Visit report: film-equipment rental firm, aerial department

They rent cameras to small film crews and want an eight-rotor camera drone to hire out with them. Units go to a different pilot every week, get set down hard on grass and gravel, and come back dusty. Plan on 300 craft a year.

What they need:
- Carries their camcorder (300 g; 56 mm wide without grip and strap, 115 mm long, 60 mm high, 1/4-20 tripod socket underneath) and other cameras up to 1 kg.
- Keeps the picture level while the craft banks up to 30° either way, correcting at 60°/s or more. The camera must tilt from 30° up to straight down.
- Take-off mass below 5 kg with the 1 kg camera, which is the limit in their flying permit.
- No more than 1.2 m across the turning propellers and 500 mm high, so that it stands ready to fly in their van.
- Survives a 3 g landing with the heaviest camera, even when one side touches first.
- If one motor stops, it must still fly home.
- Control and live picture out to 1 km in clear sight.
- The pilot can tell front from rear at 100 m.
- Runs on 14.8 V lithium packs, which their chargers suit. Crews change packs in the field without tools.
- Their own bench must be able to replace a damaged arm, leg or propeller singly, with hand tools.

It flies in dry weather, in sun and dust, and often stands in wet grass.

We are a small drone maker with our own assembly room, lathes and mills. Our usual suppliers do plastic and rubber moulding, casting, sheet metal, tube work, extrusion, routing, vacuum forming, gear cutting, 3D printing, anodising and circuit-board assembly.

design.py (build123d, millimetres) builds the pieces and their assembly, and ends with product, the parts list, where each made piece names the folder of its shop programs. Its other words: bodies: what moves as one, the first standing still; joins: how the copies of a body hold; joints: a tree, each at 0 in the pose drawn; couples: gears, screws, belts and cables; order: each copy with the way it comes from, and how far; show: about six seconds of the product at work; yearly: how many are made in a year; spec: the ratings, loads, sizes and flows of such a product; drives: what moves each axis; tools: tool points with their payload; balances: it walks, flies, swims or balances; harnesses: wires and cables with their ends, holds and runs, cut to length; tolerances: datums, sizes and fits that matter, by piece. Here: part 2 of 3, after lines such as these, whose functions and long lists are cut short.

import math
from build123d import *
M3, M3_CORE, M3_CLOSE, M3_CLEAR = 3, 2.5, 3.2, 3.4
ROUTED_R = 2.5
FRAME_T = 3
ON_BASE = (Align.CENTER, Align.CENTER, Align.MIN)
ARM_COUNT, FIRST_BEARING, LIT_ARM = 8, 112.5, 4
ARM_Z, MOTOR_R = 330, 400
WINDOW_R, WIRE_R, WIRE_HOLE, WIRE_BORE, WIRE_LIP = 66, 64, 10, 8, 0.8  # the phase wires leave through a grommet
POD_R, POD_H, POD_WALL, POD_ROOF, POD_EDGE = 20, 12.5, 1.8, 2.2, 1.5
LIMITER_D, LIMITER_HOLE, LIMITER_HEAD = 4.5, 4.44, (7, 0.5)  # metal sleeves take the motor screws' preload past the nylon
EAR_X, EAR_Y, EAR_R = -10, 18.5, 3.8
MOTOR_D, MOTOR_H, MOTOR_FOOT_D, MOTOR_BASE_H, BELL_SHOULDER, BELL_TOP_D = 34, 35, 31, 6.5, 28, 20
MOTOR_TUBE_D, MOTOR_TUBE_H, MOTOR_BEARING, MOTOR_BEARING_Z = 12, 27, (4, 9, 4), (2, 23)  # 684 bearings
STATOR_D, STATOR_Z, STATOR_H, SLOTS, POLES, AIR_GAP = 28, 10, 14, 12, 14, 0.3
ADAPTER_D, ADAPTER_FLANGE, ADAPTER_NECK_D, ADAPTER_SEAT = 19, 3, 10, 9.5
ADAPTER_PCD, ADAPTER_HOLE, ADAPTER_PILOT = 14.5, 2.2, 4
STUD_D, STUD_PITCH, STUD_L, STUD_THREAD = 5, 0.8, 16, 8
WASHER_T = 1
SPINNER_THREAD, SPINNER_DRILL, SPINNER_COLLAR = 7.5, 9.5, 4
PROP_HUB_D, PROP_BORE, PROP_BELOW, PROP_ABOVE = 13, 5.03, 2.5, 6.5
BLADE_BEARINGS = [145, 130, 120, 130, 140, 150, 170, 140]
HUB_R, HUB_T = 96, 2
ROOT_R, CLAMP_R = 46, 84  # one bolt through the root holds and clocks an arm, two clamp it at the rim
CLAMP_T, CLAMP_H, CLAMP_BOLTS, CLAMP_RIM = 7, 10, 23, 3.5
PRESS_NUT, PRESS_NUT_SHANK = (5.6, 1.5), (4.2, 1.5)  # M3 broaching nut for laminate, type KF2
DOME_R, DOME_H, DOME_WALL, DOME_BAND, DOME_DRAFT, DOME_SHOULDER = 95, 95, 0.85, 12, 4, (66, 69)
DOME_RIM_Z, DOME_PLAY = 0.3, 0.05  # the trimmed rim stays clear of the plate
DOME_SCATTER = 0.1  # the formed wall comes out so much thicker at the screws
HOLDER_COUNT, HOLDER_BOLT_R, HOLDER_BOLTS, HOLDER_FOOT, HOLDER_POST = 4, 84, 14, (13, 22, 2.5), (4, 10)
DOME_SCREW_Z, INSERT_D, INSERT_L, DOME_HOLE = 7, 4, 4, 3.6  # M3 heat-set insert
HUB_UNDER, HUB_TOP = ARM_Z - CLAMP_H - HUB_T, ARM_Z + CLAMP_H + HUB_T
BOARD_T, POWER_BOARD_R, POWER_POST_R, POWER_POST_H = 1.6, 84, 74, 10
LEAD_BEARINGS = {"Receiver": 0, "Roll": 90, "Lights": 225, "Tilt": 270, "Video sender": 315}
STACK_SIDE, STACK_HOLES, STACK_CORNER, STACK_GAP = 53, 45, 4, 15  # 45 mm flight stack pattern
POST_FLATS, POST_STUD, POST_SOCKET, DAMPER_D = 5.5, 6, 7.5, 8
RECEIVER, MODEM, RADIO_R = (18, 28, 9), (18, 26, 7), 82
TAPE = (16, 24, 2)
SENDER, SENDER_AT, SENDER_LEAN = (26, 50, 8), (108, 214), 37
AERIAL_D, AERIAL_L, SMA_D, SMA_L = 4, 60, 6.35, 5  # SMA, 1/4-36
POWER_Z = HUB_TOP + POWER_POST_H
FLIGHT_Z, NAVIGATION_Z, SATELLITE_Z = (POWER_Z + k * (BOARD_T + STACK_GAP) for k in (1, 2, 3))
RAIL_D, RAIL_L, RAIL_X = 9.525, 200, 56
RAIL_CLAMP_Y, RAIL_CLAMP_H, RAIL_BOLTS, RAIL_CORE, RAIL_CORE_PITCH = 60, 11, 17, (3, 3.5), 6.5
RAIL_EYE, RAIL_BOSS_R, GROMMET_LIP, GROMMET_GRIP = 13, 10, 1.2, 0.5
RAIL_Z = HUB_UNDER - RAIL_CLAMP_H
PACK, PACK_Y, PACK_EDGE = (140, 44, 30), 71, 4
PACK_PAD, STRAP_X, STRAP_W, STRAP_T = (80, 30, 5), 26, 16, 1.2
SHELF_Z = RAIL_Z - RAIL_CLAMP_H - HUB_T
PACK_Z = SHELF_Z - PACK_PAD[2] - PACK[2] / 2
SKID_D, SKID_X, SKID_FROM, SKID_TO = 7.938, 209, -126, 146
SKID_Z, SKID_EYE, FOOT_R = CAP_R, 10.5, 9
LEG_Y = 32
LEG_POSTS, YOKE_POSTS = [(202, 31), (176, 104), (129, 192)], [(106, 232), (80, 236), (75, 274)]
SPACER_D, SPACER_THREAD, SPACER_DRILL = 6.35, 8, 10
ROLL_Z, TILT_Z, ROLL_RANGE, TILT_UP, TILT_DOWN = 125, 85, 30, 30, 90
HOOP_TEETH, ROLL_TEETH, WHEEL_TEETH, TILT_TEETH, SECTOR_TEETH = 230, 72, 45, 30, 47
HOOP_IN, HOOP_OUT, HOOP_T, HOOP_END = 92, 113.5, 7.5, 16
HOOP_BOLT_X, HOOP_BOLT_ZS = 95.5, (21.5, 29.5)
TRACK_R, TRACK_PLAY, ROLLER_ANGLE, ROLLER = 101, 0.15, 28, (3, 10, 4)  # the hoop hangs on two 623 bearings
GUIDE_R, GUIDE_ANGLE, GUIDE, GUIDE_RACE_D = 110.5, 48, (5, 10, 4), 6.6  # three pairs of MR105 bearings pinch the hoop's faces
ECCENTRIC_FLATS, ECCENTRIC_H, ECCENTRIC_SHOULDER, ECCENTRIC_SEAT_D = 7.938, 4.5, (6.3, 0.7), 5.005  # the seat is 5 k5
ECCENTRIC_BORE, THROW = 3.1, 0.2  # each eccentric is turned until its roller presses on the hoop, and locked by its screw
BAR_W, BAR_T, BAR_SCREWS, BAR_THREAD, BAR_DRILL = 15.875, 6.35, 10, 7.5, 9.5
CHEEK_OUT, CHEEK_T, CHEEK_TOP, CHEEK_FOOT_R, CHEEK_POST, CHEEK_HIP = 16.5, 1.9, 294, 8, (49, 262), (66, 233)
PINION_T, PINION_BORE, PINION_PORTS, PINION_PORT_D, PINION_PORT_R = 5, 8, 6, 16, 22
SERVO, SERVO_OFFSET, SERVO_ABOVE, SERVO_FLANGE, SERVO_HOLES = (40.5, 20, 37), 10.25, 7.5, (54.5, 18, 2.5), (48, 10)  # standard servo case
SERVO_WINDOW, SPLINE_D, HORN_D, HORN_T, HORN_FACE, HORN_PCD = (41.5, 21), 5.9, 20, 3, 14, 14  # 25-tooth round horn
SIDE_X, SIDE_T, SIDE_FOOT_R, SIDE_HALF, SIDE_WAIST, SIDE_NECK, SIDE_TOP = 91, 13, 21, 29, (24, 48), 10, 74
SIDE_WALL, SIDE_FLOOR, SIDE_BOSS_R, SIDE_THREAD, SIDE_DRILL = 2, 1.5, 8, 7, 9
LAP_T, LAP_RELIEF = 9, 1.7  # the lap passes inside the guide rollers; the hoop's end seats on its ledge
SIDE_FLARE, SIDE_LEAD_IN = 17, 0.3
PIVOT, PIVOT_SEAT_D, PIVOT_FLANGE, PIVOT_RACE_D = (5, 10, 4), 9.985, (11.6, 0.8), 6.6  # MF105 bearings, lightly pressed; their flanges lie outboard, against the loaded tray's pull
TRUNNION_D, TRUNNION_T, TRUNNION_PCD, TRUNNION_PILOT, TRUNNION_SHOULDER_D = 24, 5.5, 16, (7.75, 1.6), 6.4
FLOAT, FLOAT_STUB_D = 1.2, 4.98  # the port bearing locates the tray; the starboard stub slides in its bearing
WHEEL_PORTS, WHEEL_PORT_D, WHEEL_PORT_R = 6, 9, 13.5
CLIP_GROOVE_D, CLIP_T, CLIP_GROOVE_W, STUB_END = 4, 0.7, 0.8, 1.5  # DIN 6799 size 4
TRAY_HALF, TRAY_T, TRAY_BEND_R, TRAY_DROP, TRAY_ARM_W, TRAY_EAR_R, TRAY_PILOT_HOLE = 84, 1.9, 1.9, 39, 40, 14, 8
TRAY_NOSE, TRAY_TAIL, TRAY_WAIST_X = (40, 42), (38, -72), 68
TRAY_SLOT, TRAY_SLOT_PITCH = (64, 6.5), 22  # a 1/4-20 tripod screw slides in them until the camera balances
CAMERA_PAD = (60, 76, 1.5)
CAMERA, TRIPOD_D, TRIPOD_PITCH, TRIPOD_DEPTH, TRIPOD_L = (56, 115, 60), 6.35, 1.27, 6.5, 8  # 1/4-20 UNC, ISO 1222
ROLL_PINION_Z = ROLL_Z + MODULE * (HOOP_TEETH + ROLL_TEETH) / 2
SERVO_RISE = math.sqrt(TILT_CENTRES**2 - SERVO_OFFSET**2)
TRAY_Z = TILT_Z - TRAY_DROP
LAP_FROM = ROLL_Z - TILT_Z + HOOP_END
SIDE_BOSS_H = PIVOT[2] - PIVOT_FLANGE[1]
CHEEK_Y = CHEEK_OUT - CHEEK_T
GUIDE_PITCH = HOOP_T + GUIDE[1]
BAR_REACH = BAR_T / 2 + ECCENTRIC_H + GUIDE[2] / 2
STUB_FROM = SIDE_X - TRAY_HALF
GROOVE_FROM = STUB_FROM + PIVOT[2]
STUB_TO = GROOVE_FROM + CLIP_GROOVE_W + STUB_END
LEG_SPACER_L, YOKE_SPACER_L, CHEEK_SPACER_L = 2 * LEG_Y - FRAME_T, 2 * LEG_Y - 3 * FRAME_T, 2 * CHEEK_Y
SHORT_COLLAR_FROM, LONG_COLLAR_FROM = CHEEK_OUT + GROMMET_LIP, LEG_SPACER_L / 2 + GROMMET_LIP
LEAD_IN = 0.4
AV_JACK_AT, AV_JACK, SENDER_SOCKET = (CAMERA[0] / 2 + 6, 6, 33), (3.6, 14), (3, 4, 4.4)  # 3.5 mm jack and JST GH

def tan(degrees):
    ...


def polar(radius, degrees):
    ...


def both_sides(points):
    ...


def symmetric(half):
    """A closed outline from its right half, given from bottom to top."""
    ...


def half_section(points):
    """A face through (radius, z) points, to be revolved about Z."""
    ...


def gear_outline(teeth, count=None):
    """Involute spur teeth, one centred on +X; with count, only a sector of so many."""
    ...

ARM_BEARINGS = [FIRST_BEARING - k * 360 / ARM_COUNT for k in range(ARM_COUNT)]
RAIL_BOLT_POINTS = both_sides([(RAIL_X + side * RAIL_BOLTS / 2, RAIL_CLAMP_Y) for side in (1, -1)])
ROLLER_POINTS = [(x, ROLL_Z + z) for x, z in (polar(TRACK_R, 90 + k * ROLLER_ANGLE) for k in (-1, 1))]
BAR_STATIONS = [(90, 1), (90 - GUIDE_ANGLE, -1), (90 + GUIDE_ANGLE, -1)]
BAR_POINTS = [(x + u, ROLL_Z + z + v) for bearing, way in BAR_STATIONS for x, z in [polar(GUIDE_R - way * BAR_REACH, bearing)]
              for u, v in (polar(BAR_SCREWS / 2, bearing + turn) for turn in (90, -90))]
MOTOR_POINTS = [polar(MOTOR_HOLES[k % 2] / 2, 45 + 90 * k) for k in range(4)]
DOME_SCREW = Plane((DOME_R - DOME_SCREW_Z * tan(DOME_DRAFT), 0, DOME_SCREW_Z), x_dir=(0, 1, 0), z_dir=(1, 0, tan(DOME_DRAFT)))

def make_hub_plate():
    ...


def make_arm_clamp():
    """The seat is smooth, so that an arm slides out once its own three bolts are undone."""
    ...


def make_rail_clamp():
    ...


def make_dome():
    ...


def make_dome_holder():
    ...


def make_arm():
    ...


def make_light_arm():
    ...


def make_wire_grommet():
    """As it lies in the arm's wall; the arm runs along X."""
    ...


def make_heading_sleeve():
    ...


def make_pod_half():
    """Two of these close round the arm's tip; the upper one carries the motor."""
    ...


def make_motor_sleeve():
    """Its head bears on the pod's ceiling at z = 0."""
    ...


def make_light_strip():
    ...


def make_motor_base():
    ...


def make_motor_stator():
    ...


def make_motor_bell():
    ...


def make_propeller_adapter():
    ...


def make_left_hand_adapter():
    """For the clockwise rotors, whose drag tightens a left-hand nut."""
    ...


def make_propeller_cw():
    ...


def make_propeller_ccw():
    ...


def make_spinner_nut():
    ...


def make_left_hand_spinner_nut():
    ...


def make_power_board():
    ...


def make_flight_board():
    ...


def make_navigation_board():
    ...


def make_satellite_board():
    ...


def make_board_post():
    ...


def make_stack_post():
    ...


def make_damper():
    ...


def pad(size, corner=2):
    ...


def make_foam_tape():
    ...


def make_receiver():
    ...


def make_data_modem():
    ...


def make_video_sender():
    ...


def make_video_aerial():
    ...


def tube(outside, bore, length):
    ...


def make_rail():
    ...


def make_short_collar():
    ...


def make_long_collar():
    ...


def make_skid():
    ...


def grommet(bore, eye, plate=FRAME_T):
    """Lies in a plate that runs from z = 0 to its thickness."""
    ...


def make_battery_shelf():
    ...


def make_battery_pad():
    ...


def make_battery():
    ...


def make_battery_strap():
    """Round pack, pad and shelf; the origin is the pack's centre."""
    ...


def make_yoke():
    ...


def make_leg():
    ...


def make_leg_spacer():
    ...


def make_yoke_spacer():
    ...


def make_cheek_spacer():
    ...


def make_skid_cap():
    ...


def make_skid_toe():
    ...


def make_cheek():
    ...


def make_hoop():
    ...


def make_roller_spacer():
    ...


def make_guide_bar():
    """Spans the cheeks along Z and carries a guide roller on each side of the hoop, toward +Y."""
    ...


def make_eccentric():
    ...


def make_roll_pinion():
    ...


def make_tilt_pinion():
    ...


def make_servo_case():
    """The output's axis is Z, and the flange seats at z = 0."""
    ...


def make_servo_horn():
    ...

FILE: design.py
def side_outline():
    """The side member seen along the tilt axis, with the lap and the ledge that the hoop's end is bolted against."""
    heel = polar(SIDE_FOOT_R, -SIDE_FLARE)
    half = [heel, (SIDE_HALF, SIDE_WAIST[0]), (SIDE_HALF, SIDE_WAIST[1]), (SIDE_NECK, LAP_FROM - 2), (SIDE_NECK, SIDE_TOP)]
    with BuildSketch() as outline:
        with BuildLine():
            Polyline(*symmetric(half))
            ThreePointArc((-heel[0], heel[1]), (0, -SIDE_FOOT_R), heel)
        make_face()
        fillet(outline.vertices().filter_by_position(Axis.Y, 0, LAP_FROM), 4)
        with Locations((-HOOP_T / 2, LAP_FROM)):
            Rectangle(SIDE_TOP, SIDE_TOP, align=(Align.MIN, Align.MIN), mode=Mode.SUBTRACT)
            with Locations((LAP_RELIEF, LAP_RELIEF)):
                Circle(ROUTED_R, mode=Mode.SUBTRACT)
        fillet(outline.vertices().group_by(Axis.Y)[-1], 1)
    return outline.sketch


def side_pocket(inset=0):
    wall = SIDE_WALL + inset
    heel = polar(SIDE_FOOT_R - wall, -SIDE_FLARE)
    with BuildSketch() as pocket:
        with BuildLine():
            Polyline(*symmetric([heel, (SIDE_HALF - wall - 0.5 - inset * tan(SIDE_FLARE), SIDE_WAIST[0] - 0.5 - inset)]))
            ThreePointArc((-heel[0], heel[1]), (0, wall - SIDE_FOOT_R), heel)
        make_face()
        fillet(pocket.vertices().group_by(Axis.Y)[-1], 3)
        Circle(SIDE_BOSS_R, mode=Mode.SUBTRACT)
    return pocket.sketch


SIDE_BOLT_POINTS = [(ROLL_Z - TILT_Z + z, HOOP_BOLT_X - SIDE_X) for z in HOOP_BOLT_ZS]


def make_side_member():
    with BuildPart() as side:
        extrude(side_outline(), SIDE_T, dir=(0, 0, 1))
        extrude(Pos(0, 0, SIDE_FLOOR) * side_pocket(), SIDE_T, dir=(0, 0, 1), mode=Mode.SUBTRACT)
        with BuildSketch():
            with Locations((0, SERVO_RISE)):
                RectangleRounded(*SERVO_WINDOW, ROUTED_R)
        extrude(amount=SIDE_T, mode=Mode.SUBTRACT)
        with Locations((0, 0, SIDE_BOSS_H)):
            Cylinder(SIDE_BOSS_R + 1, SIDE_T, align=ON_BASE, mode=Mode.SUBTRACT)
        with Locations((0, LAP_FROM, LAP_T)):
            Box(2 * SIDE_HALF, SIDE_TOP, SIDE_T, align=(Align.CENTER, Align.MIN, Align.MIN), mode=Mode.SUBTRACT)
        Hole(PIVOT_SEAT_D / 2)
        chamfer(side.edges().filter_by(GeomType.CIRCLE).filter_by(lambda edge: abs(edge.radius - PIVOT_SEAT_D / 2) < 0.01), SIDE_LEAD_IN)
        with Locations((0, SERVO_RISE, SIDE_T)), GridLocations(*SERVO_HOLES, 2, 2):
            Hole(M3_CORE / 2, SIDE_DRILL)
            Hole(M3 / 2, SIDE_THREAD)
        with Locations(Plane.YZ), Locations(*SIDE_BOLT_POINTS):
            Hole(M3_CLEAR / 2)
    return side.part


def trunnion_profile(flange_r, play):
    """From the stub's tip down to the pilot; z = 0 lies on the tray. With play, shoulder and clip stand so far off the bearing."""
    stub, pilot = (FLOAT_STUB_D if play else PIVOT[0]) / 2, TRUNNION_PILOT[0] / 2
    tip, shoulder, flange = STUB_TO + play, STUB_FROM - play, TRUNNION_T - play
    return [(stub - LEAD_IN, tip), (stub, tip - LEAD_IN), (stub, shoulder), (TRUNNION_SHOULDER_D / 2, shoulder), (TRUNNION_SHOULDER_D / 2, flange),
            (flange_r, flange), (flange_r, 0), (pilot, 0), (pilot, LEAD_IN - TRUNNION_PILOT[1]), (pilot - LEAD_IN, -TRUNNION_PILOT[1])]


def trunnion(play):
    with BuildPart() as pivot:
        revolve(half_section([(0, STUB_TO + play), *trunnion_profile(TRUNNION_D / 2, play), (0, -TRUNNION_PILOT[1])]), Axis.Z)
        with BuildSketch(Plane.XY.offset(GROOVE_FROM + play)):
            Circle(PIVOT[0])
            Circle(CLIP_GROOVE_D / 2, mode=Mode.SUBTRACT)
        extrude(amount=CLIP_GROOVE_W, mode=Mode.SUBTRACT)
        with PolarLocations(TRUNNION_PCD / 2, 2):
            Hole(M3 / 2)
    return pivot.part


def make_trunnion():
    return trunnion(play=FLOAT)


def make_tilt_wheel():
    with BuildPart() as wheel:
        extrude(gear_outline(WHEEL_TEETH), TRUNNION_T, dir=(0, 0, 1))
        Hole(TRUNNION_D / 2 - 1)
        add(trunnion(play=0))
        with PolarLocations(WHEEL_PORT_R, WHEEL_PORTS, 180 / WHEEL_PORTS):
            Hole(WHEEL_PORT_D / 2)
    return wheel.part


def make_pivot_outer_ring():
    """The flange's seat is at z = 0, and the ring runs toward -Z."""
    race, low = PIVOT_RACE_D / 2 + 0.05, PIVOT_FLANGE[1] - PIVOT[2]
    with BuildPart() as ring:
        revolve(half_section([(race, low), (PIVOT[1] / 2, low), (PIVOT[1] / 2, 0), (PIVOT_FLANGE[0] / 2, 0), (PIVOT_FLANGE[0] / 2, PIVOT_FLANGE[1]), (race, PIVOT_FLANGE[1])]), Axis.Z)
    return ring.part


TRAY_FLAT_X = TRAY_HALF - TRAY_T - TRAY_BEND_R


def tray_slots():
    with BuildSketch() as slots:
        with GridLocations(TRAY_SLOT_PITCH, 0, 3, 1):
            SlotOverall(*TRAY_SLOT, rotation=90)
    return slots.sketch


def tray_floor():
    arm = TRAY_ARM_W / 2
    with BuildSketch() as floor:
        Polygon(*symmetric([TRAY_TAIL, (TRAY_WAIST_X, -arm), (TRAY_FLAT_X, -arm), (TRAY_FLAT_X, arm), (TRAY_WAIST_X, arm), TRAY_NOSE]), align=None)
        fillet(floor.vertices().filter_by_position(Axis.X, -TRAY_WAIST_X - 1, TRAY_WAIST_X + 1), 8)
        add(tray_slots(), mode=Mode.SUBTRACT)
    return floor.sketch


def tray_ear():
    """An upright of the tray, about the tilt axis."""
    root, ear = TRAY_BEND_R - TRAY_DROP, polar(TRAY_EAR_R, 10)
    with BuildSketch() as upright:
        with BuildLine():
            Polyline((-ear[0], ear[1]), (-TRAY_ARM_W / 2, root), (TRAY_ARM_W / 2, root), ear)
            ThreePointArc(ear, (0, TRAY_EAR_R), (-ear[0], ear[1]))
        make_face()
        Circle(TRAY_PILOT_HOLE / 2, mode=Mode.SUBTRACT)
        with PolarLocations(TRUNNION_PCD / 2, 2):
            Circle(M3_CLEAR / 2, mode=Mode.SUBTRACT)
    return upright.sketch


def make_camera_tray():
    """The origin is on the tilt axis."""
    with BuildPart() as tray:
        with BuildSketch(Plane.YZ.offset(TRAY_HALF - TRAY_T)):
            add(tray_ear())
        extrude(amount=TRAY_T)
        with BuildSketch(Plane.XZ):
            with Locations((TRAY_FLAT_X, TRAY_BEND_R - TRAY_DROP)):
                Circle(TRAY_BEND_R + TRAY_T)
                Circle(TRAY_BEND_R, mode=Mode.SUBTRACT)
                Rectangle(10, 10, align=(Align.MIN, Align.MAX), mode=Mode.INTERSECT)
        extrude(amount=TRAY_ARM_W / 2, both=True)
        mirror(about=Plane.YZ)
        with BuildSketch(Plane.XY.offset(-TRAY_DROP)):
            add(tray_floor())
        extrude(amount=-TRAY_T)
    return tray.part


def make_camera_pad():
    with BuildPart() as mat:
        add(pad(CAMERA_PAD, 5))
        extrude(tray_slots(), CAMERA_PAD[2], dir=(0, 0, 1), mode=Mode.SUBTRACT)
    return mat.part


def make_camcorder():
    """Stands on its tripod socket and looks along +Y."""
    width, length, height = CAMERA
    with BuildPart() as camera:
        Box(width - 6, length - 16, height, align=ON_BASE)
        fillet(camera.edges().filter_by(Axis.Y).group_by(Axis.Z)[-1], 9)
        fillet(camera.faces().filter_by(Axis.Y).edges(), 3)
        with BuildSketch(Plane.YZ.offset(-width / 2)):  # folded screen
            with Locations((-2, height / 2)):
                RectangleRounded(78, 44, 6)
        extrude(amount=4)
        with BuildSketch(Plane.YZ.offset(width / 2 - 4)):  # grip
            with Locations((-4, 24)):
                RectangleRounded(84, 40, 12)
        extrude(amount=10, taper=20)
        with BuildSketch(Plane.XZ.offset(length / 2)):  # its own battery
            with Locations((-3, 26)):
                RectangleRounded(32, 44, 4)
        extrude(amount=-9)
        with Locations(Plane((0, length / 2, height - 24), z_dir=(0, 1, 0))):  # lens barrel
            Cylinder(21, 9, align=(Align.CENTER, Align.CENTER, Align.MAX))
            Cone(13, 18, 5, align=(Align.CENTER, Align.CENTER, Align.MAX), mode=Mode.SUBTRACT)
        with Locations((0, 8, height)):  # shoe cover's seam
            Box(2, 50, 2, mode=Mode.SUBTRACT)
        with Locations((0, -21, height)):  # rear cover's seam
            Box(width, 2, 2, mode=Mode.SUBTRACT)
        with BuildSketch(Plane.XY.offset(10)):  # hand strap
            with Locations((width / 2 - 4, -4)):
                Ellipse(24, 40)
                Ellipse(22, 38, mode=Mode.SUBTRACT)
                Rectangle(width, length, align=(Align.MIN, Align.CENTER), mode=Mode.INTERSECT)
        extrude(amount=16)
        with Locations((9, -34, height)):  # zoom rocker
            Box(8, 16, 4)
        with Locations(Plane(AV_JACK_AT, z_dir=(1, 0, 0))):
            Hole(AV_JACK[0] / 2, AV_JACK[1])
        Hole(TRIPOD_D / 2, TRIPOD_DEPTH)
    return camera.part


# ================================================================ standard parts
def screw(d, length, head_d, head_h, key, domed):
    with BuildPart() as part:
        with BuildSketch(Plane.XZ):
            with BuildLine():
                crown, rim = (0.65 * key, head_h) if domed else (head_d / 2 - 0.2, head_h), (head_d / 2, 0.2 * head_h if domed else head_h - 0.2)
                Polyline(crown, (0, head_h), (0, -length), (0.38 * d, -length), (d / 2, 0.12 * d - length), (d / 2, 0), (head_d / 2, 0), rim)
                RadiusArc(rim, crown, -head_d / 2)
            make_face()
        revolve(axis=Axis.Z)
        with BuildSketch(Plane.XY.offset(head_h)):
            RegularPolygon(key / 2, 6, major_radius=False)
        extrude(amount=-0.6 * head_h, mode=Mode.SUBTRACT)
    return part.part


def button_screw(length):
    return screw(M3, length, 5.7, 1.65, 2, True)


def hex_nut(locking):
    with BuildPart() as nut:
        with BuildSketch():
            RegularPolygon(2.75, 6, major_radius=False)
        extrude(amount=2.4)
        if locking:
            Cylinder(2.5, 4, align=ON_BASE)
        Hole(M3 / 2)
    return nut.part


def make_press_nut():
    with BuildPart() as nut:
        Cylinder(PRESS_NUT[0] / 2, PRESS_NUT[1], align=ON_BASE)
        Cylinder(PRESS_NUT_SHANK[0] / 2, 2 * PRESS_NUT_SHANK[1])
        Hole(M3 / 2)
    return nut.part


def make_clip():
    with BuildPart() as clip:
        with BuildSketch():
            Circle(4.5)
            Circle(CLIP_GROOVE_D / 2, mode=Mode.SUBTRACT)
            Rectangle(5, 3.3, align=(Align.MIN, Align.CENTER), mode=Mode.SUBTRACT)
        extrude(amount=CLIP_T)
    return clip.part


def make_camera_screw():
    with BuildPart() as thumb:
        revolve(half_section([(0, -TRIPOD_L), (TRIPOD_D / 2, -TRIPOD_L), (TRIPOD_D / 2, 0), (9, 0), (9, 4.5), (8.5, 5), (0, 5)]), Axis.Z)
    return thumb.part


# ================================================================ places
X, Y, Z = (1, 0, 0), (0, 1, 0), (0, 0, 1)
PORT, AFT, DOWN = (-1, 0, 0), (0, -1, 0), (0, 0, -1)
FLIP = Rot(180, 0, 0)
TURNS = [Rot(0, 0, 0), Rot(0, 0, 180)]


def facing(origin, z_dir, x_dir=X):
    return Location(Plane(origin, x_dir=x_dir, z_dir=z_dir))


def across(points, y, z_dir):
    """Places at (x, z) points on a plane across the craft."""
    return [facing((x, y, z), z_dir) for x, z in points]


ARMS = [Location((0, 0, ARM_Z), (0, 0, bearing)) for bearing in ARM_BEARINGS]
PODS = [arm * Pos(MOTOR_R, 0, 0) for arm in ARMS]
MOTORS = [pod * Pos(0, 0, POD_H) for pod in PODS]
ROTORS = [Location(motor.position, (0, 0, bearing)) for motor, bearing in zip(MOTORS, BLADE_BEARINGS)]
PROP_Z = MOTOR_H + ADAPTER_SEAT + PROP_BELOW
ROOTS, RIM_CLAMPS = ([arm * Pos(r, 0, 0) for arm in ARMS] for r in (ROOT_R, CLAMP_R))
CLAMPS = ROOTS + RIM_CLAMPS
# The root bolts go in from above, clear of the cheeks; the rim bolts from below
CLAMP_AXES = [at for root, rim in zip(ROOTS, RIM_CLAMPS) for at in (root * FLIP, rim * Pos(0, CLAMP_BOLTS / 2, 0), rim * Pos(0, -CLAMP_BOLTS / 2, 0))]
MOTOR_SLEEVES = [motor * Pos(x, y, -POD_ROOF) for motor in MOTORS for x, y in MOTOR_POINTS]
EARS = [pod * Pos(EAR_X, side * EAR_Y, 0) for pod in PODS for side in (1, -1)]
HOLDERS = [Location((0, 0, HUB_TOP), (0, 0, k * 360 / HOLDER_COUNT)) for k in range(HOLDER_COUNT)]
HOLDER_AXES = [holder * Pos(HOLDER_BOLT_R, side * HOLDER_BOLTS / 2, 0) for holder in HOLDERS for side in (1, -1)]
POSTS = [Pos(*polar(POWER_POST_R, k * 360 / ARM_COUNT), HUB_TOP) for k in range(ARM_COUNT)]
STACK = [(a * STACK_HOLES / 2, b * STACK_HOLES / 2) for a in (1, -1) for b in (1, -1)]
RAIL_CLAMPS = [turn * Location((x, y, RAIL_Z), (0, 0, 90)) for turn in TURNS for x, y in both_sides([(RAIL_X, RAIL_CLAMP_Y)])]
RAIL_POINTS, SKID_POINTS = both_sides([(RAIL_X, RAIL_Z)]), both_sides([(SKID_X, SKID_Z)])
LEG_OUT, LEG_IN = LEG_Y + FRAME_T / 2, LEG_Y - FRAME_T / 2
LEG_FACES, YOKE_FACES, CHEEK_FACES = (LEG_OUT, -LEG_IN), (LEG_IN, FRAME_T - LEG_IN), (CHEEK_OUT, -CHEEK_Y)
BARS = [facing((0, 0, ROLL_Z), AFT) * Rot(0, 0, bearing) * Location((GUIDE_R - way * BAR_REACH, 0, 0), (0, 0, -90 * way)) for bearing, way in BAR_STATIONS]
ECCENTRICS = [bar * facing((0, BAR_T / 2, side * GUIDE_PITCH / 2), Y) for bar in BARS for side in (-1, 1)]
GUIDES = [at * Pos(0, 0, ECCENTRIC_H) for at in ECCENTRICS]
RECEIVER_SEAT, MODEM_SEAT = (Rot(0, 0, LEAD_BEARINGS[hole]) * Pos(RADIO_R, 0, HUB_UNDER + HUB_T) for hole in ("Receiver", "Roll"))
RECEIVER_PLACE, MODEM_PLACE = (seat * Pos(0, 0, TAPE[2]) for seat in (RECEIVER_SEAT, MODEM_SEAT))
SENDER_SEAT = facing((SENDER_AT[0], -LEG_OUT, SENDER_AT[1]), AFT) * Rot(0, 0, SENDER_LEAN)
SENDER_PLACE = SENDER_SEAT * Pos(0, 0, TAPE[2])
AERIAL_PLACE = SENDER_PLACE * facing((0, -SENDER[1] / 2, SENDER[2] / 2), AFT)
SIDES = [turn * facing((SIDE_X, 0, TILT_Z), X, Y) for turn in TURNS]
TRUNNIONS = [turn * facing((TRAY_HALF, 0, TILT_Z), X, Y) for turn in TURNS]
PIVOT_SEATS = [side * Pos(0, 0, SIDE_BOSS_H) for side in SIDES]
ROLL_SERVO = facing((0, CHEEK_OUT, ROLL_PINION_Z), AFT)
TILT_SERVO = facing((-SIDE_X - SIDE_T, -SERVO_OFFSET, TILT_Z + SERVO_RISE), X, Y)
SERVO_EYES = [Pos(SERVO_OFFSET + a * SERVO_HOLES[0] / 2, b * SERVO_HOLES[1] / 2, 0) for a in (1, -1) for b in (1, -1)]
MESH_ANGLE = math.degrees(math.atan2(SERVO_RISE, SERVO_OFFSET))
ROLL_HORN = ROLL_SERVO * Rot(0, 0, 180 / ROLL_TEETH)
TILT_HORN = TILT_SERVO * Rot(0, 0, 180 / TILT_TEETH - MESH_ANGLE * (1 + WHEEL_TEETH / TILT_TEETH))
HORN_SCREWS = [Pos(side * HORN_PCD / 2, 0, HORN_FACE + PINION_T) for side in (1, -1)]
HOOP_BOLTS = [(HOOP_BOLT_X, ROLL_Z + z) for z in HOOP_BOLT_ZS]
CAMERA_PLACE = Pos(0, 0, TRAY_Z + CAMERA_PAD[2])

if __name__ == "__main__":
    hub_plate, arm_clamp, arm, pod_half, dome_holder = make_hub_plate(), make_arm_clamp(), make_arm(), make_pod_half(), make_dome_holder()
    motor_base, motor_stator, motor_bell = make_motor_base(), make_motor_stator(), make_motor_bell()
    motor_bearing = tube(MOTOR_BEARING[1], MOTOR_BEARING[0], MOTOR_BEARING[2])
    adapter, propeller_cw, propeller_ccw, spinner_nut = make_propeller_adapter(), make_propeller_cw(), make_propeller_ccw(), make_spinner_nut()
    left_adapter, left_spinner_nut = make_left_hand_adapter(), make_left_hand_spinner_nut()
    short_collar, long_collar, wire_grommet = make_short_collar(), make_long_collar(), make_wire_grommet()
    board_post, stack_post, damper, foam_tape = make_board_post(), make_stack_post(), make_damper(), make_foam_tape()
    rail, rail_clamp, shelf, battery_pad, battery, strap = make_rail(), make_rail_clamp(), make_battery_shelf(), make_battery_pad(), make_battery(), make_battery_strap()
    yoke, leg, skid, skid_cap, skid_toe = make_yoke(), make_leg(), make_skid(), make_skid_cap(), make_skid_toe()
    leg_spacer, yoke_spacer, cheek_spacer = make_leg_spacer(), make_yoke_spacer(), make_cheek_spacer()
    rail_grommet, skid_grommet = grommet(RAIL_D - GROMMET_GRIP, RAIL_EYE), grommet(SKID_D - GROMMET_GRIP, SKID_EYE)
    cheek, side_member, servo_case, servo_horn = make_cheek(), make_side_member(), make_servo_case(), make_servo_horn()
    cheek_grommet, motor_sleeve, press_nut = grommet(RAIL_D - GROMMET_GRIP, RAIL_EYE, CHEEK_T), make_motor_sleeve(), make_press_nut()
    roller_spacer, guide_bar, eccentric = make_roller_spacer(), make_guide_bar(), make_eccentric()
    guide_inner, guide_outer = tube(GUIDE_RACE_D, GUIDE[0], GUIDE[2]), tube(GUIDE[1], GUIDE_RACE_D + 0.1, GUIDE[2])
    roller_inner, roller_outer = tube(5.2, ROLLER[0], ROLLER[2]), tube(ROLLER[1], 5.3, ROLLER[2])
    pivot_inner, pivot_outer, clip = tube(PIVOT_RACE_D, PIVOT[0], PIVOT[2]), make_pivot_outer_ring(), make_clip()
    m3x6, m3x8, m3x10, m3x12, m3x16, m3x20, m3x30 = (button_screw(length) for length in (6, 8, 10, 12, 16, 20, 30))
    m2x6, m3x40 = screw(2, 6, 3.8, 2, 1.5, False), screw(M3, 40, 5.5, 3, 2.5, False)
    nylon_screw = screw(M3, 8, 5.6, 2.4, 2, True)
    insert = tube(INSERT_D, M3, INSERT_L)
    locknut, nylon_nut, washer = hex_nut(True), hex_nut(False), tube(10, 5.3, WASHER_T)

    assembly = Compound(children=[
        *[Pos(0, 0, z) * hub_plate for z in (HUB_UNDER, HUB_TOP - HUB_T)],  # Hub plate
        *[at * half * arm_clamp for half in (FLIP, Pos()) for at in CLAMPS],  # Arm clamp
        *[at * FLIP * Pos(0, 0, CLAMP_H + HUB_T) * m3x30 for at in CLAMP_AXES],  # Clamp bolt
        *[at * Pos(0, 0, CLAMP_H + HUB_T) * locknut for at in CLAMP_AXES],  # Clamp nut
        *[at * arm for k, at in enumerate(ARMS) if k != LIT_ARM],  # Arm
        ARMS[LIT_ARM] * make_light_arm(),  # Light arm-1
        *[at * Pos(WIRE_R, 0, 0) * wire_grommet for at in ARMS],  # Wire grommet
        ARMS[LIT_ARM] * make_light_strip(),  # Light strip-1
        ARMS[0] * Rot(-90, 0, 0) * make_heading_sleeve(),  # Heading sleeve-1
        *[at * half * pod_half for half in (Pos(), FLIP) for at in PODS],  # Pod half
        *[at * Pos(0, 0, POD_H) * m3x30 for at in EARS],  # Pod bolt
        *[at * FLIP * Pos(0, 0, POD_H) * locknut for at in EARS],  # Pod nut
        *[at * motor_base for at in MOTORS],  # Motor base
        *[at * Pos(0, 0, STATOR_Z) * motor_stator for at in MOTORS],  # Motor stator
        *[at * Pos(0, 0, z) * motor_bearing for at in MOTORS for z in MOTOR_BEARING_Z],  # Motor bearing
        *[at * motor_bell for at in ROTORS],  # Motor bell
        *[at * motor_sleeve for at in MOTOR_SLEEVES],  # Motor sleeve
        *[at * FLIP * Pos(0, 0, LIMITER_HEAD[1]) * m3x8 for at in MOTOR_SLEEVES],  # Motor screw
        *[at * Pos(0, 0, MOTOR_H) * adapter for at in ROTORS[1::2]],  # Propeller adapter
        *[at * Pos(0, 0, MOTOR_H) * left_adapter for at in ROTORS[0::2]],  # Left-hand adapter
        *[at * Pos(*polar(ADAPTER_PCD / 2, 120 * k), MOTOR_H + ADAPTER_FLANGE) * m2x6 for at in ROTORS for k in range(3)],  # Adapter screw
        *[at * Pos(0, 0, PROP_Z) * propeller_cw for at in ROTORS[0::2]],  # Propeller CW
        *[at * Pos(0, 0, PROP_Z) * propeller_ccw for at in ROTORS[1::2]],  # Propeller CCW
        *[at * Pos(0, 0, PROP_Z + PROP_ABOVE) * washer for at in ROTORS],  # Propeller washer
        *[at * Pos(0, 0, PROP_Z + PROP_ABOVE + WASHER_T) * spinner_nut for at in ROTORS[1::2]],  # Spinner nut
        *[at * Pos(0, 0, PROP_Z + PROP_ABOVE + WASHER_T) * left_spinner_nut for at in ROTORS[0::2]],  # Left-hand spinner nut
        Location((0, 0, HUB_TOP), (0, 0, 45)) * make_dome(),  # Dome-1
        *[at * dome_holder for at in HOLDERS],  # Dome holder
        *[at * Pos(0, 0, HOLDER_FOOT[2]) * m3x10 for at in HOLDER_AXES],  # Holder bolt
        *[at * FLIP * Pos(0, 0, HUB_T) * locknut for at in HOLDER_AXES],  # Holder nut
        *[at * Location(DOME_SCREW.offset(DOME_SCATTER)) * m3x6 for at in HOLDERS],  # Dome screw
        *[at * Location(DOME_SCREW.offset(-DOME_WALL - 2 * DOME_PLAY - INSERT_L)) * insert for at in HOLDERS],  # Dome insert
        *[at * board_post for at in POSTS],  # Board post
        *[at * FLIP * Pos(0, 0, HUB_T) * nylon_nut for at in POSTS],  # Post nut
        *[at * Pos(0, 0, POWER_POST_H + BOARD_T) * nylon_screw for at in POSTS],  # Board screw
        *[Pos(x, y, SATELLITE_Z + BOARD_T) * nylon_screw for x, y in STACK],  # Board screw
        Pos(0, 0, POWER_Z) * make_power_board(),  # Power board-1
        *[Pos(x, y, POWER_Z + BOARD_T) * damper for x, y in STACK],  # Damper
        *[Pos(x, y, POWER_Z) * FLIP * nylon_nut for x, y in STACK],  # Damper nut
        Pos(0, 0, FLIGHT_Z) * make_flight_board(),  # Flight board-1
        Pos(0, 0, NAVIGATION_Z) * make_navigation_board(),  # Navigation board-1
        Pos(0, 0, SATELLITE_Z) * make_satellite_board(),  # Satellite board-1
        *[Pos(x, y, z + BOARD_T) * stack_post for z in (FLIGHT_Z, NAVIGATION_Z) for x, y in STACK],  # Stack post
        *[at * foam_tape for at in (RECEIVER_SEAT, SENDER_SEAT, MODEM_SEAT)],  # Foam tape
        RECEIVER_PLACE * make_receiver(),  # Receiver-1
        MODEM_PLACE * make_data_modem(),  # Data modem-1
        SENDER_PLACE * make_video_sender(),  # Video sender-1
        AERIAL_PLACE * make_video_aerial(),  # Video aerial-1
        *[at * rail for at in across(RAIL_POINTS, RAIL_L / 2, AFT)],  # Rail
        *[at * half * rail_clamp for half in (Pos(), FLIP) for at in RAIL_CLAMPS],  # Rail clamp

        *[turn * Pos(x, y, SHELF_Z) * FLIP * m3x30 for turn in TURNS for x, y in RAIL_BOLT_POINTS],  # Rail bolt
        *[turn * Pos(x, y, HUB_UNDER + HUB_T) * press_nut for turn in TURNS for x, y in RAIL_BOLT_POINTS],  # Rail nut
        *[at * rail_grommet for y in YOKE_FACES for at in across(RAIL_POINTS, y, AFT)],  # Rail grommet
        *[at * cheek_grommet for y in CHEEK_FACES for at in across(RAIL_POINTS, y, AFT)],  # Cheek grommet
        *[turn * at * short_collar for turn in TURNS for at in across(RAIL_POINTS, SHORT_COLLAR_FROM, Y)],  # Short collar
        *[turn * at * long_collar for turn in TURNS for at in across(RAIL_POINTS, LONG_COLLAR_FROM, Y)],  # Long collar
        *[turn * Pos(0, PACK_Y, SHELF_Z) * shelf for turn in TURNS],  # Battery shelf
        *[turn * Pos(0, PACK_Y, SHELF_Z - PACK_PAD[2]) * battery_pad for turn in TURNS],  # Battery pad
        *[Pos(0, y, PACK_Z) * battery for y in (PACK_Y, -PACK_Y)],  # Battery
        *[Pos(x, y, PACK_Z) * strap for y in (PACK_Y, -PACK_Y) for x in (STRAP_X, -STRAP_X)],  # Battery strap
        *[facing((0, y, 0), AFT) * yoke for y in YOKE_FACES],  # Yoke
        *[turn * facing((0, y, 0), AFT) * leg for turn in TURNS for y in LEG_FACES],  # Leg
        *[at * yoke_spacer for at in across(both_sides(YOKE_POSTS), YOKE_SPACER_L / 2, AFT)],  # Yoke spacer
        *[at * leg_spacer for at in across(both_sides(LEG_POSTS), LEG_SPACER_L / 2, AFT)],  # Leg spacer
        *[turn * at * m3x12 for turn in TURNS for at in across(both_sides(YOKE_POSTS), LEG_OUT, Y)],  # Yoke screw
        *[turn * at * m3x10 for turn in TURNS for at in across(both_sides(LEG_POSTS), LEG_OUT, Y)],  # Leg screw
        *[turn * facing((SKID_X, y, SKID_Z), AFT) * skid_grommet for turn in TURNS for y in LEG_FACES],  # Skid grommet
        *[at * skid for at in across(SKID_POINTS, SKID_TO, AFT)],  # Skid
        *[facing((x, SKID_FROM, z), PORT, AFT) * skid_cap for x, z in SKID_POINTS],  # Skid cap
        *[facing((x, SKID_TO, z), X, Y) * skid_toe for x, z in SKID_POINTS],  # Skid toe
        *[facing((0, y, 0), AFT) * cheek for y in CHEEK_FACES],  # Cheek
        *[at * cheek_spacer for at in across(both_sides([CHEEK_POST]), CHEEK_Y, AFT)],  # Cheek spacer
        *[turn * at * m3x8 for turn in TURNS for at in across(both_sides([CHEEK_POST]), CHEEK_OUT, Y)],  # Cheek screw
        *[at * m3x40 for at in across(ROLLER_POINTS, CHEEK_OUT, Y)],  # Roller bolt
        *[at * locknut for at in across(ROLLER_POINTS, -CHEEK_OUT, AFT)],  # Roller nut
        *[at * roller_spacer for way in (Y, AFT) for at in across(ROLLER_POINTS, 0, way)],  # Roller spacer
        *[at * roller_inner for at in across(ROLLER_POINTS, ROLLER[2] / 2, AFT)],  # Roller inner ring
        *[at * roller_outer for at in across(ROLLER_POINTS, ROLLER[2] / 2, AFT)],  # Roller outer ring
        *[at * guide_bar for at in BARS],  # Guide bar
        *[at * m3x8 for y, way in ((CHEEK_OUT, Y), (-CHEEK_OUT, AFT)) for at in across(BAR_POINTS, y, way)],  # Bar screw
        *[at * eccentric for at in ECCENTRICS],  # Eccentric
        *[at * guide_inner for at in GUIDES],  # Guide inner ring
        *[at * guide_outer for at in GUIDES],  # Guide outer ring
        *[at * Pos(THROW, 0, GUIDE[2]) * m3x16 for at in GUIDES],  # Guide screw
        *[at * servo_case for at in (ROLL_SERVO, TILT_SERVO)],  # Servo case
        *[at * servo_horn for at in (ROLL_HORN, TILT_HORN)],  # Servo horn
        *[ROLL_SERVO * at * FLIP * Pos(0, 0, SERVO_FLANGE[2]) * m3x10 for at in SERVO_EYES],  # Servo bolt
        *[ROLL_SERVO * at * Pos(0, 0, CHEEK_T) * locknut for at in SERVO_EYES],  # Servo nut
        *[TILT_SERVO * at * FLIP * Pos(0, 0, SERVO_FLANGE[2]) * m3x8 for at in SERVO_EYES],  # Servo screw
        ROLL_HORN * Pos(0, 0, HORN_FACE) * make_roll_pinion(),  # Roll pinion-1
        TILT_HORN * Pos(0, 0, HORN_FACE) * make_tilt_pinion(),  # Tilt pinion-1
        *[horn * at * m3x8 for horn in (ROLL_HORN, TILT_HORN) for at in HORN_SCREWS],  # Pinion screw
        facing((0, HOOP_T / 2, ROLL_Z), AFT, Z) * make_hoop(),  # Hoop-1
        *[at * side_member for at in SIDES],  # Side member
        *[turn * at * m3x20 for turn in TURNS for at in across(HOOP_BOLTS, -SIDE_NECK, AFT)],  # Hoop bolt
        *[turn * at * locknut for turn in TURNS for at in across(HOOP_BOLTS, HOOP_T / 2, Y)],  # Hoop nut
        *[at * pivot_outer for at in PIVOT_SEATS],  # Pivot outer ring
        *[at * Pos(0, 0, PIVOT_FLANGE[1] - PIVOT[2]) * pivot_inner for at in PIVOT_SEATS],  # Pivot inner ring
        TRUNNIONS[0] * make_trunnion(),  # Trunnion-1
        TRUNNIONS[1] * make_tilt_wheel(),  # Tilt wheel-1
        *[at * Pos(0, 0, GROOVE_FROM + play + 0.05) * clip for at, play in zip(TRUNNIONS, (FLOAT, 0))],  # Pivot clip
        *[at * Pos(side * TRUNNION_PCD / 2, 0, -TRAY_T) * FLIP * m3x6 for at in TRUNNIONS for side in (1, -1)],  # Trunnion screw
        Pos(0, 0, TILT_Z) * make_camera_tray(),  # Camera tray-1
        Pos(0, 0, TRAY_Z) * make_camera_pad(),  # Camera pad-1
        CAMERA_PLACE * make_camcorder(),  # Camcorder-1
        Pos(0, 0, TRAY_Z - TRAY_T) * FLIP * make_camera_screw(),  # Camera screw-1
    ])


# ================================================================ product
def some(piece, *numbers):
    return [f"{piece}-{n}" for n in numbers]


def run(piece, last, first=1):
    return some(piece, *range(first, last + 1))


def put(copies, way, travel=40):
    return {"put": copies, "from": list(way), "travel": travel}


def point(place, x, y, z):
    return [round(v, 3) for v in (place * Pos(x, y, z)).position]


def heading(place, way):
    return [round(v, 5) for v in (place * Pos(*way)).position - place.position]


def thread(d, pitch, start, end, male=False):
    return {"male": male, "d": d, "pitch": pitch, "from": list(start), "to": list(end)}


def m3_holes(points, start, end):
    return [thread(M3, 0.5, (x, y, start), (x, y, end)) for x, y in points]


def made(names, material, finish, **more):
    return {name: {"folder": name.lower().replace(" ", "_").replace("-", "_"), "material": material, "finish": finish, **more} for name in names}


def bought(names, what, **more):
    return {name: {"bought": what, **more} for name in names}


def post_threads(height, depth):
    return [thread(M3, 0.5, (0, 0, 0), (0, 0, -POST_STUD), True), *m3_holes([(0, 0)], height, height - depth)]


def spacer_threads(length):
    return m3_holes([(0, 0)], 0, SPACER_THREAD) + m3_holes([(0, 0)], length, length - SPACER_THREAD)


CARBON, BLACK, BLACK_ANODISED = "#1b1d1e plastic", "#17181a plastic", "#222528 anodised aluminium"
RED_ANODISED = "#d0281e anodised aluminium"
ALUMINIUM, LAMINATE = "aluminium 6061-T6", "phenolic laminate"
MOTOR = "brushless outrunner motor 2814, 12 slots 14 poles, 770 rpm/V, 14.8 V 20 A"
SERVO_UNIT = "standard servo 5 V 0.29 N m, 200 degrees, with round aluminium horn"
PIVOT_UNIT = "flanged ball bearing MF105ZZ 5 x 10 x 4"
GUIDE_UNIT = "ball bearing MR105ZZ 5 x 10 x 4"
TRUNNION_HOLES = both_sides([(TRUNNION_PCD / 2, 0)])
BAR_THREADS = [hole for side in (1, -1) for hole in (*m3_holes(both_sides([(BAR_SCREWS / 2, 0)]), side * CHEEK_Y, side * (CHEEK_Y - BAR_THREAD)),
                                                     thread(M3, 0.5, (THROW, BAR_T / 2, side * GUIDE_PITCH / 2), (THROW, -BAR_T / 2, side * GUIDE_PITCH / 2)))]
ROLLER_NUMBERS, GUIDE_NUMBERS = range(1, len(ROLLER_POINTS) + 1), range(1, len(GUIDES) + 1)
NUMBERS = range(1, ARM_COUNT + 1)
ARM_COPIES = [*run("Arm", LIT_ARM), "Light arm-1", *run("Arm", ARM_COUNT - 1, LIT_ARM + 1)]
PROPELLERS = [f"Propeller {'CW' if n % 2 else 'CCW'}-{(n + 1) // 2}" for n in NUMBERS]
ADAPTERS = [f"{'Left-hand' if n % 2 else 'Propeller'} adapter-{(n + 1) // 2}" for n in NUMBERS]
SPINNERS = [f"{'Left-hand spinner' if n % 2 else 'Spinner'} nut-{(n + 1) // 2}" for n in NUMBERS]
ON_STUD = thread(STUD_D, STUD_PITCH, (0, 0, ADAPTER_SEAT + STUD_L), (0, 0, ADAPTER_SEAT + STUD_L - STUD_THREAD), True)
IN_SPINNER = thread(STUD_D, STUD_PITCH, (0, 0, 0), (0, 0, SPINNER_THREAD))
ROLL_RATIO, TILT_RATIO = HOOP_TEETH / ROLL_TEETH, WHEEL_TEETH / TILT_TEETH

pieces = {
    **made(["Hub plate", "Battery shelf", "Yoke", "Leg"], LAMINATE, CARBON),
    **made(["Arm", "Light arm", "Rail", "Skid", "Cheek", "Hoop"], ALUMINIUM, BLACK_ANODISED),
    **made(["Guide bar"], ALUMINIUM, BLACK_ANODISED, threads=BAR_THREADS),
    **made(["Roller spacer"], ALUMINIUM, "aluminium"),
    **made(["Eccentric"], "aluminium 7075-T6", "aluminium"),
    **made(["Arm clamp", "Rail clamp", "Pod half", "Dome holder"], "PA6-GF30", BLACK),
    **made(["Propeller CW", "Propeller CCW"], "PA6-GF30", "#cfd2d4 plastic"),
    **made(["Heading sleeve"], "ASA", "#d8322c plastic"),
    **made(["Dome"], "ASA", "#f4f6f8 plastic"),
    **made(["Propeller adapter"], "aluminium 7075-T6", "aluminium", threads=[ON_STUD]),
    **made(["Left-hand adapter"], "aluminium 7075-T6", "aluminium", threads=[{**ON_STUD, "left": True}]),
    **made(["Spinner nut"], ALUMINIUM, RED_ANODISED, threads=[IN_SPINNER]),
    **made(["Left-hand spinner nut"], ALUMINIUM, RED_ANODISED, threads=[{**IN_SPINNER, "left": True}]),
    **made(["Power board", "Flight board", "Navigation board", "Satellite board"], "FR4", "green plastic"),
    **made(["Leg spacer"], ALUMINIUM, "aluminium", threads=spacer_threads(LEG_SPACER_L)),
    **made(["Yoke spacer"], ALUMINIUM, "aluminium", threads=spacer_threads(YOKE_SPACER_L)),
    **made(["Cheek spacer"], ALUMINIUM, "aluminium", threads=spacer_threads(CHEEK_SPACER_L)),
    **made(["Skid cap", "Skid toe", "Camera pad"], "rubber EPDM", "black rubber"),
    **made(["Battery pad"], "foam", "black foam"),
    **made(["Roll pinion", "Tilt pinion", "Short collar", "Long collar"], "acetal (POM)", BLACK),
    **made(["Side member"], ALUMINIUM, BLACK_ANODISED,
           threads=m3_holes(both_sides([(SERVO_HOLES[0] / 2, SERVO_RISE + side * SERVO_HOLES[1] / 2) for side in (1, -1)]), SIDE_T, SIDE_T - SIDE_THREAD)),
    **made(["Trunnion"], "aluminium 7075-T6", BLACK_ANODISED, threads=m3_holes(TRUNNION_HOLES, 0, TRUNNION_T - FLOAT)),
    **made(["Tilt wheel"], "aluminium 7075-T6", BLACK_ANODISED, threads=m3_holes(TRUNNION_HOLES, 0, TRUNNION_T)),
    **made(["Camera tray"], "aluminium 5052-H32", "#44484c anodised aluminium"),
    **bought(["Motor base"], MOTOR, finish=BLACK_ANODISED, material=ALUMINIUM, grams=16, threads=m3_holes(MOTOR_POINTS, 0, MOTOR_BASE_H)),
    **bought(["Motor stator"], MOTOR, finish="copper", grams=46),
    **bought(["Motor bearing"], MOTOR, finish="steel", grams=1),
    **bought(["Motor bell"], MOTOR, finish=BLACK_ANODISED, material=ALUMINIUM, grams=36,
             threads=[thread(2, 0.4, (*polar(ADAPTER_PCD / 2, 120 * k), MOTOR_H), (*polar(ADAPTER_PCD / 2, 120 * k), MOTOR_H - 4)) for k in range(3)]),
    **bought(["Servo case"], SERVO_UNIT, finish=BLACK, grams=39),
    **bought(["Servo horn"], SERVO_UNIT, finish="aluminium", material=ALUMINIUM, grams=4, threads=m3_holes(both_sides([(HORN_PCD / 2, 0)]), HORN_FACE, HORN_FACE - HORN_T)),
    **bought(["Roller inner ring", "Roller outer ring"], "BEARING 623"),
    **bought(["Guide inner ring"], GUIDE_UNIT, finish="steel", material="bearing steel 100Cr6", grams=0.4),
    **bought(["Guide outer ring"], GUIDE_UNIT, finish="steel", material="bearing steel 100Cr6", grams=0.9),
    **bought(["Motor sleeve"], "headed knurled aluminium compression limiter M3, 4.5 x 2.2", finish="aluminium", material=ALUMINIUM, grams=0.1),
    **bought(["Pivot inner ring"], PIVOT_UNIT, finish="steel", material="bearing steel 100Cr6", grams=0.4),
    **bought(["Pivot outer ring"], PIVOT_UNIT, finish="steel", material="bearing steel 100Cr6", grams=1),
    **bought(["Battery"], "lithium-polymer battery pack 4S 14.8 V 2700 mAh 35C with XT90 and balance leads", finish="#1c2740 plastic", grams=280),
    **bought(["Battery strap"], "hook-and-loop strap 16 x 200", finish="black fabric", material="fabric", grams=2),
    **bought(["Camcorder"], "HD camcorder with its own battery and AV socket", finish="#1e1f22 plastic", grams=300, threads=[thread(TRIPOD_D, TRIPOD_PITCH, (0, 0, 0), (0, 0, TRIPOD_DEPTH))]),
    **bought(["Camera screw"], "camera thumb screw 1/4-20 x 8", finish="steel", grams=6, threads=[thread(TRIPOD_D, TRIPOD_PITCH, (0, 0, 0), (0, 0, -TRIPOD_L), True)]),
    **bought(["Light strip"], "self-adhesive LED strip, six blue, 12 to 17 V 0.9 W", finish="#3c5cff plastic", grams=2),
    **bought(["Receiver"], "2.4 GHz radio receiver with sum signal, 5 V 0.3 W", finish=BLACK, grams=7),
    **bought(["Data modem"], "868 MHz serial telemetry modem with chip aerial, 5 V 0.5 W", finish=BLACK, grams=5),
    **bought(["Video sender"], "5.8 GHz video transmitter 7 to 24 V 2.5 W", finish="#a4aaa6 paint", grams=20,
             threads=[thread(SMA_D, 0.706, (0, -SENDER[1] / 2, SENDER[2] / 2), (0, -SENDER[1] / 2 - SMA_L, SENDER[2] / 2), True)]),
    **bought(["Video aerial"], "5.8 GHz whip aerial, SMA", finish=BLACK, grams=5, threads=[thread(SMA_D, 0.706, (0, 0, 0), (0, 0, SMA_L + 1))]),
    **bought(["Foam tape"], "double-sided foam pad 16 x 24 x 2", finish="black foam", material="foam", grams=0.2),
    **bought(["Rail grommet"], "rubber grommet 9 x 13 x 3", finish="black rubber", material="rubber EPDM", grams=0.6),
    **bought(["Cheek grommet"], "rubber grommet 9 x 13 x 1.9", finish="black rubber", material="rubber EPDM", grams=0.5),
    **bought(["Wire grommet"], "rubber grommet 8 x 10 x 0.8", finish="black rubber", material="rubber EPDM", grams=0.1),
    **bought(["Skid grommet"], "rubber grommet 7.5 x 10.5 x 3", finish="black rubber", material="rubber EPDM", grams=0.4),
    **bought(["Damper"], "rubber-metal damper M3 male-female 8 x 15", finish="black rubber", grams=1.6, threads=post_threads(STACK_GAP, POST_STUD)),
    **bought(["Stack post"], "nylon spacer M3 x 15 male-female", finish=BLACK, material="PA6", grams=0.4, threads=post_threads(STACK_GAP, POST_SOCKET)),
    **bought(["Board post"], "nylon spacer M3 x 10 male-female", finish=BLACK, material="PA6", grams=0.3, threads=post_threads(POWER_POST_H, POST_SOCKET)),
    **bought(["Board screw"], "nylon pan-head screw M3 x 8", finish=BLACK, material="PA6", grams=0.1, threads=[thread(M3, 0.5, (0, 0, 0), (0, 0, -8), True)]),
    **bought(["Damper nut", "Post nut"], "nylon nut M3", finish=BLACK, material="PA6", grams=0.1, threads=m3_holes([(0, 0)], 0, 2.4)),
    **bought(["Trunnion screw", "Dome screw"], "ISO7380 M3x6"),
    **bought(["Motor screw", "Servo screw", "Pinion screw", "Cheek screw", "Bar screw"], "ISO7380 M3x8"),
    **bought(["Holder bolt", "Servo bolt"], "ISO7380 M3x10"),
    **bought(["Leg screw"], "ISO7380 M3x10", finish="zinc steel"),
    **bought(["Yoke screw"], "ISO7380 M3x12", finish="zinc steel"),
    **bought(["Guide screw"], "ISO7380 M3x16"),
    **bought(["Hoop bolt"], "ISO7380 M3x20"),
    **bought(["Clamp bolt", "Rail bolt"], "ISO7380 M3x30"),
    **bought(["Pod bolt"], "ISO7380 M3x30", finish="zinc steel"),
    **bought(["Roller bolt"], "ISO4762 M3x40"),
    **bought(["Adapter screw"], "ISO4762 M2x6"),
    **bought(["Dome insert"], "knurled brass heat-set insert M3 x 4", finish="brass", grams=0.2, threads=m3_holes([(0, 0)], 0, INSERT_L)),
    **bought(["Clamp nut", "Pod nut", "Holder nut", "Roller nut", "Servo nut", "Hoop nut"], "ISO10511 M3"),
    **bought(["Rail nut"], "knurled steel broaching nut M3 for laminate, type KF2", finish="zinc steel", grams=0.3,
             threads=m3_holes([(0, 0)], PRESS_NUT[1], -PRESS_NUT_SHANK[1])),
    **bought(["Propeller washer"], "ISO7089 M5"),
    **bought(["Pivot clip"], "DIN6799 4"),
}

bodies = {
    "frame": ["Hub plate-1"],
    **{f"rotor {n}": [f"Motor bell-{n}", ADAPTERS[n - 1], *run("Adapter screw", 3 * n, 3 * n - 2), PROPELLERS[n - 1], f"Propeller washer-{n}", SPINNERS[n - 1]] for n in NUMBERS},
    **{f"roller {n}": [f"Roller outer ring-{n}"] for n in ROLLER_NUMBERS},
    **{f"guide {n}": [f"Guide outer ring-{n}"] for n in GUIDE_NUMBERS},
    "roll pinion": ["Servo horn-1", "Roll pinion-1", *run("Pinion screw", 2)],
    "hoop": ["Hoop-1", "Servo case-2", *run("Side member", 2), *run("Hoop bolt", 4), *run("Hoop nut", 4), *run("Servo screw", 4), *run("Pivot outer ring", 2)],
    "tilt pinion": ["Servo horn-2", "Tilt pinion-1", *run("Pinion screw", 4, 3)],
    "tray": ["Camera tray-1", "Trunnion-1", "Tilt wheel-1", "Camera pad-1", "Camcorder-1", "Camera screw-1", *run("Trunnion screw", 4), *run("Pivot inner ring", 2), *run("Pivot clip", 2)],
}

joins = [
    ["Heading sleeve-1", "Arm-1", "glue"], ["Light strip-1", "Light arm-1", "glue"], ["Camera pad-1", "Camera tray-1", "glue"],
    ["Foam tape-1", "Hub plate-1", "glue"], ["Receiver-1", "Foam tape-1", "glue"], ["Foam tape-2", "Leg-2", "glue"], ["Video sender-1", "Foam tape-2", "glue"],
    ["Foam tape-3", "Hub plate-1", "glue"], ["Data modem-1", "Foam tape-3", "glue"],
    *[[f"Battery pad-{n}", f"Battery shelf-{n}", "glue"] for n in (1, 2)],
    *[[f"Battery strap-{n}", f"{piece}-{(n + 1) // 2}", "tie"] for n in range(1, 5) for piece in ("Battery", "Battery shelf")],
    *[[f"{piece} grommet-{n}", f"Rail-{2 - n % 2}", "press"] for n in range(1, 5) for piece in ("Rail", "Cheek")],
    *[[f"Skid grommet-{n}", piece, "press"] for n in range(1, 5) for piece in (f"Skid-{(n + 1) // 2}", f"Leg-{n}")],  # the skid squeezes the rubber against the leg's eye
    *[[f"{piece}-{n}", f"Skid-{n}", "press"] for n in (1, 2) for piece in ("Skid cap", "Skid toe")],
    *[[f"Dome insert-{n}", f"Dome holder-{n}", "press"] for n in range(1, 5)],  # pressed in hot
    *[[f"Pivot outer ring-{n}", f"Side member-{n}", "press"] for n in (1, 2)],
    *[[f"Guide inner ring-{n}", f"Eccentric-{n}", "press"] for n in GUIDE_NUMBERS],
    *[[sleeve, f"Pod half-{n}", "press"] for n in NUMBERS for sleeve in run("Motor sleeve", 4 * n, 4 * n - 3)],
    *[[nut, "Hub plate-1", "press"] for nut in run("Rail nut", 8)],
]


def hinge(name, on, moves, at, axis, **more):
    return {"name": name, "type": "hinge", "on": on, "moves": moves, "at": list(at), "axis": list(axis), **more}


joints = [
    *[hinge(f"rotor {n}", "frame", f"rotor {n}", MOTORS[n - 1].position, DOWN if n % 2 else Z) for n in NUMBERS],
    hinge("roll", "frame", "hoop", (0, 0, ROLL_Z), Y, range=[-ROLL_RANGE, ROLL_RANGE]),
    hinge("tilt", "hoop", "tray", (0, 0, TILT_Z), PORT, range=[-TILT_UP, TILT_DOWN]),
    hinge("roll pinion", "frame", "roll pinion", ROLL_SERVO.position, Y),
    hinge("tilt pinion", "hoop", "tilt pinion", TILT_SERVO.position, PORT),
    *[hinge(f"roller {n}", "frame", f"roller {n}", (x, 0, z), Y) for n, (x, z) in enumerate(ROLLER_POINTS, 1)],
    *[hinge(f"guide {n}", "frame", f"guide {n}", point(at, 0, 0, GUIDE[2] / 2), heading(at, Z)) for n, at in enumerate(GUIDES, 1)],
]


def power_unit(n):
    """Motor n on its upper pod half, with the adapter."""
    return {"group": f"power unit {n}", "steps": [
        {"put": [f"Pod half-{n}"]}, put(run("Motor sleeve", 4 * n, 4 * n - 3), DOWN),
        put([f"Motor base-{n}", f"Motor stator-{n}", f"Motor bell-{n}", *run("Motor bearing", 2 * n, 2 * n - 1)], Z),
        put(run("Motor screw", 4 * n, 4 * n - 3), DOWN), put([ADAPTERS[n - 1]], Z), put(run("Adapter screw", 3 * n, 3 * n - 2), Z)]}


def pivot_bearing(n):
    return [f"Pivot outer ring-{n}", f"Pivot inner ring-{n}"]


def guide_roller(n):
    """Bearing n is pressed on its eccentric, which is then screwed to the bar."""
    way = heading(GUIDES[n - 1], Z)
    return [{"group": f"guide roller {n}", "steps": [{"put": [f"Eccentric-{n}"]}, put([f"Guide inner ring-{n}", f"Guide outer ring-{n}"], way, 10)]},
            put([f"@guide roller {n}"], way, 20), put([f"Guide screw-{n}"], way, 20)]


def outer_guide(n):
    """Bar n comes over the hoop's rim with both of its rollers."""
    return [{"group": f"guide {n}", "steps": [{"put": [f"Guide bar-{n}"]}, *guide_roller(2 * n - 1), *guide_roller(2 * n)]},
            put([f"@guide {n}"], heading(BARS[n - 1], AFT)), put(run("Bar screw", 2 * n, 2 * n - 1), Y)]


# The saddles stand on their pips until each arm is bolted; the hub then lies upside down while the undercarriage is stacked on it.
# Bolts through nylon are tightened to 0.3 N m.
order = [
    {"put": ["Hub plate-1"]}, put(run("Rail nut", 8), Z), put(run("Arm clamp", 16), Z),
    put(ARM_COPIES, Z), put(run("Wire grommet", ARM_COUNT), Z), put(run("Arm clamp", 32, 17), Z),
    put(some("Foam tape", 1, 3), Z), put(["Receiver-1"], Z), put(["Data modem-1"], Z),
    {"group": "upper plate", "steps": [
        {"put": ["Hub plate-2"]}, put(run("Dome holder", 4), Z), put(run("Holder bolt", 8), Z), put(run("Holder nut", 8), DOWN),
        *[put([f"Dome insert-{n}"], heading(at * Location(DOME_SCREW), Z), 20) for n, at in enumerate(HOLDERS, 1)],
        put(run("Board post", 8), Z), put(run("Post nut", 8), DOWN)]},
    put(["@upper plate"], Z),
    *[put(copies, way) for n in NUMBERS for copies, way in (
        (some("Clamp bolt", 3 * n - 2), Z), (some("Clamp nut", 3 * n - 2), DOWN),
        (run("Clamp bolt", 3 * n, 3 * n - 1), DOWN), (run("Clamp nut", 3 * n, 3 * n - 1), Z))],
    {"group": "undercarriage", "steps": [
        {"put": ["Cheek-1"]}, put(run("Cheek grommet", 2), Y), put(["Servo case-1", "Servo horn-1"], Y), put(run("Servo nut", 4), AFT), put(run("Servo bolt", 4), Y),
        put(["Roll pinion-1"], AFT), put(run("Pinion screw", 2), AFT), put(run("Roller bolt", 2), Y, 50), put(run("Roller spacer", 2), AFT, 50),
        *[put([f"Roller inner ring-{n}", f"Roller outer ring-{n}"], AFT) for n in ROLLER_NUMBERS],
        {"group": "guided hoop", "steps": [{"put": ["Guide bar-1"]}, *guide_roller(1), put(["Hoop-1"], AFT), *guide_roller(2)]},
        put(["@guided hoop"], AFT), put(run("Bar screw", 2), Y), *outer_guide(2), *outer_guide(3),
        put(run("Roller spacer", 4, 3), AFT), put(run("Cheek spacer", 2), AFT), put(run("Cheek screw", 2), Y),
        put(["Cheek-2"], AFT), put(run("Cheek screw", 4, 3), AFT), put(run("Bar screw", 12, 7), AFT), put(run("Roller nut", 2), AFT), put(run("Cheek grommet", 4, 3), AFT),
        put(run("Rail", 2), AFT, RAIL_L), put(run("Short collar", 2), Y, 100), put(run("Short collar", 4, 3), AFT, 100),
        {"group": "front yoke", "steps": [
            {"put": ["Yoke-1"]}, put(run("Rail grommet", 2), Y), put(some("Leg", 1, 4), Y), put(run("Yoke spacer", 6), AFT), put(run("Yoke screw", 6), Y),
            put(run("Leg spacer", 6), AFT), put(run("Leg screw", 6), Y), put(some("Skid grommet", 1, 4), Y)]},
        put(["@front yoke"], Y, 150),
        {"group": "rear yoke", "steps": [{"put": ["Yoke-2"]}, put(run("Rail grommet", 4, 3), AFT)]},
        put(["@rear yoke"], AFT, 100), put(some("Leg", 2, 3), AFT, 100), put(run("Yoke screw", 12, 7), AFT), put(run("Leg screw", 12, 7), AFT),
        put(run("Long collar", 2), Y, 100), put(run("Long collar", 4, 3), AFT, 100),
        put(some("Skid grommet", 2, 3), AFT), put(run("Skid", 2), AFT, 200), put(run("Skid cap", 2), AFT), put(run("Skid toe", 2), Y)]},
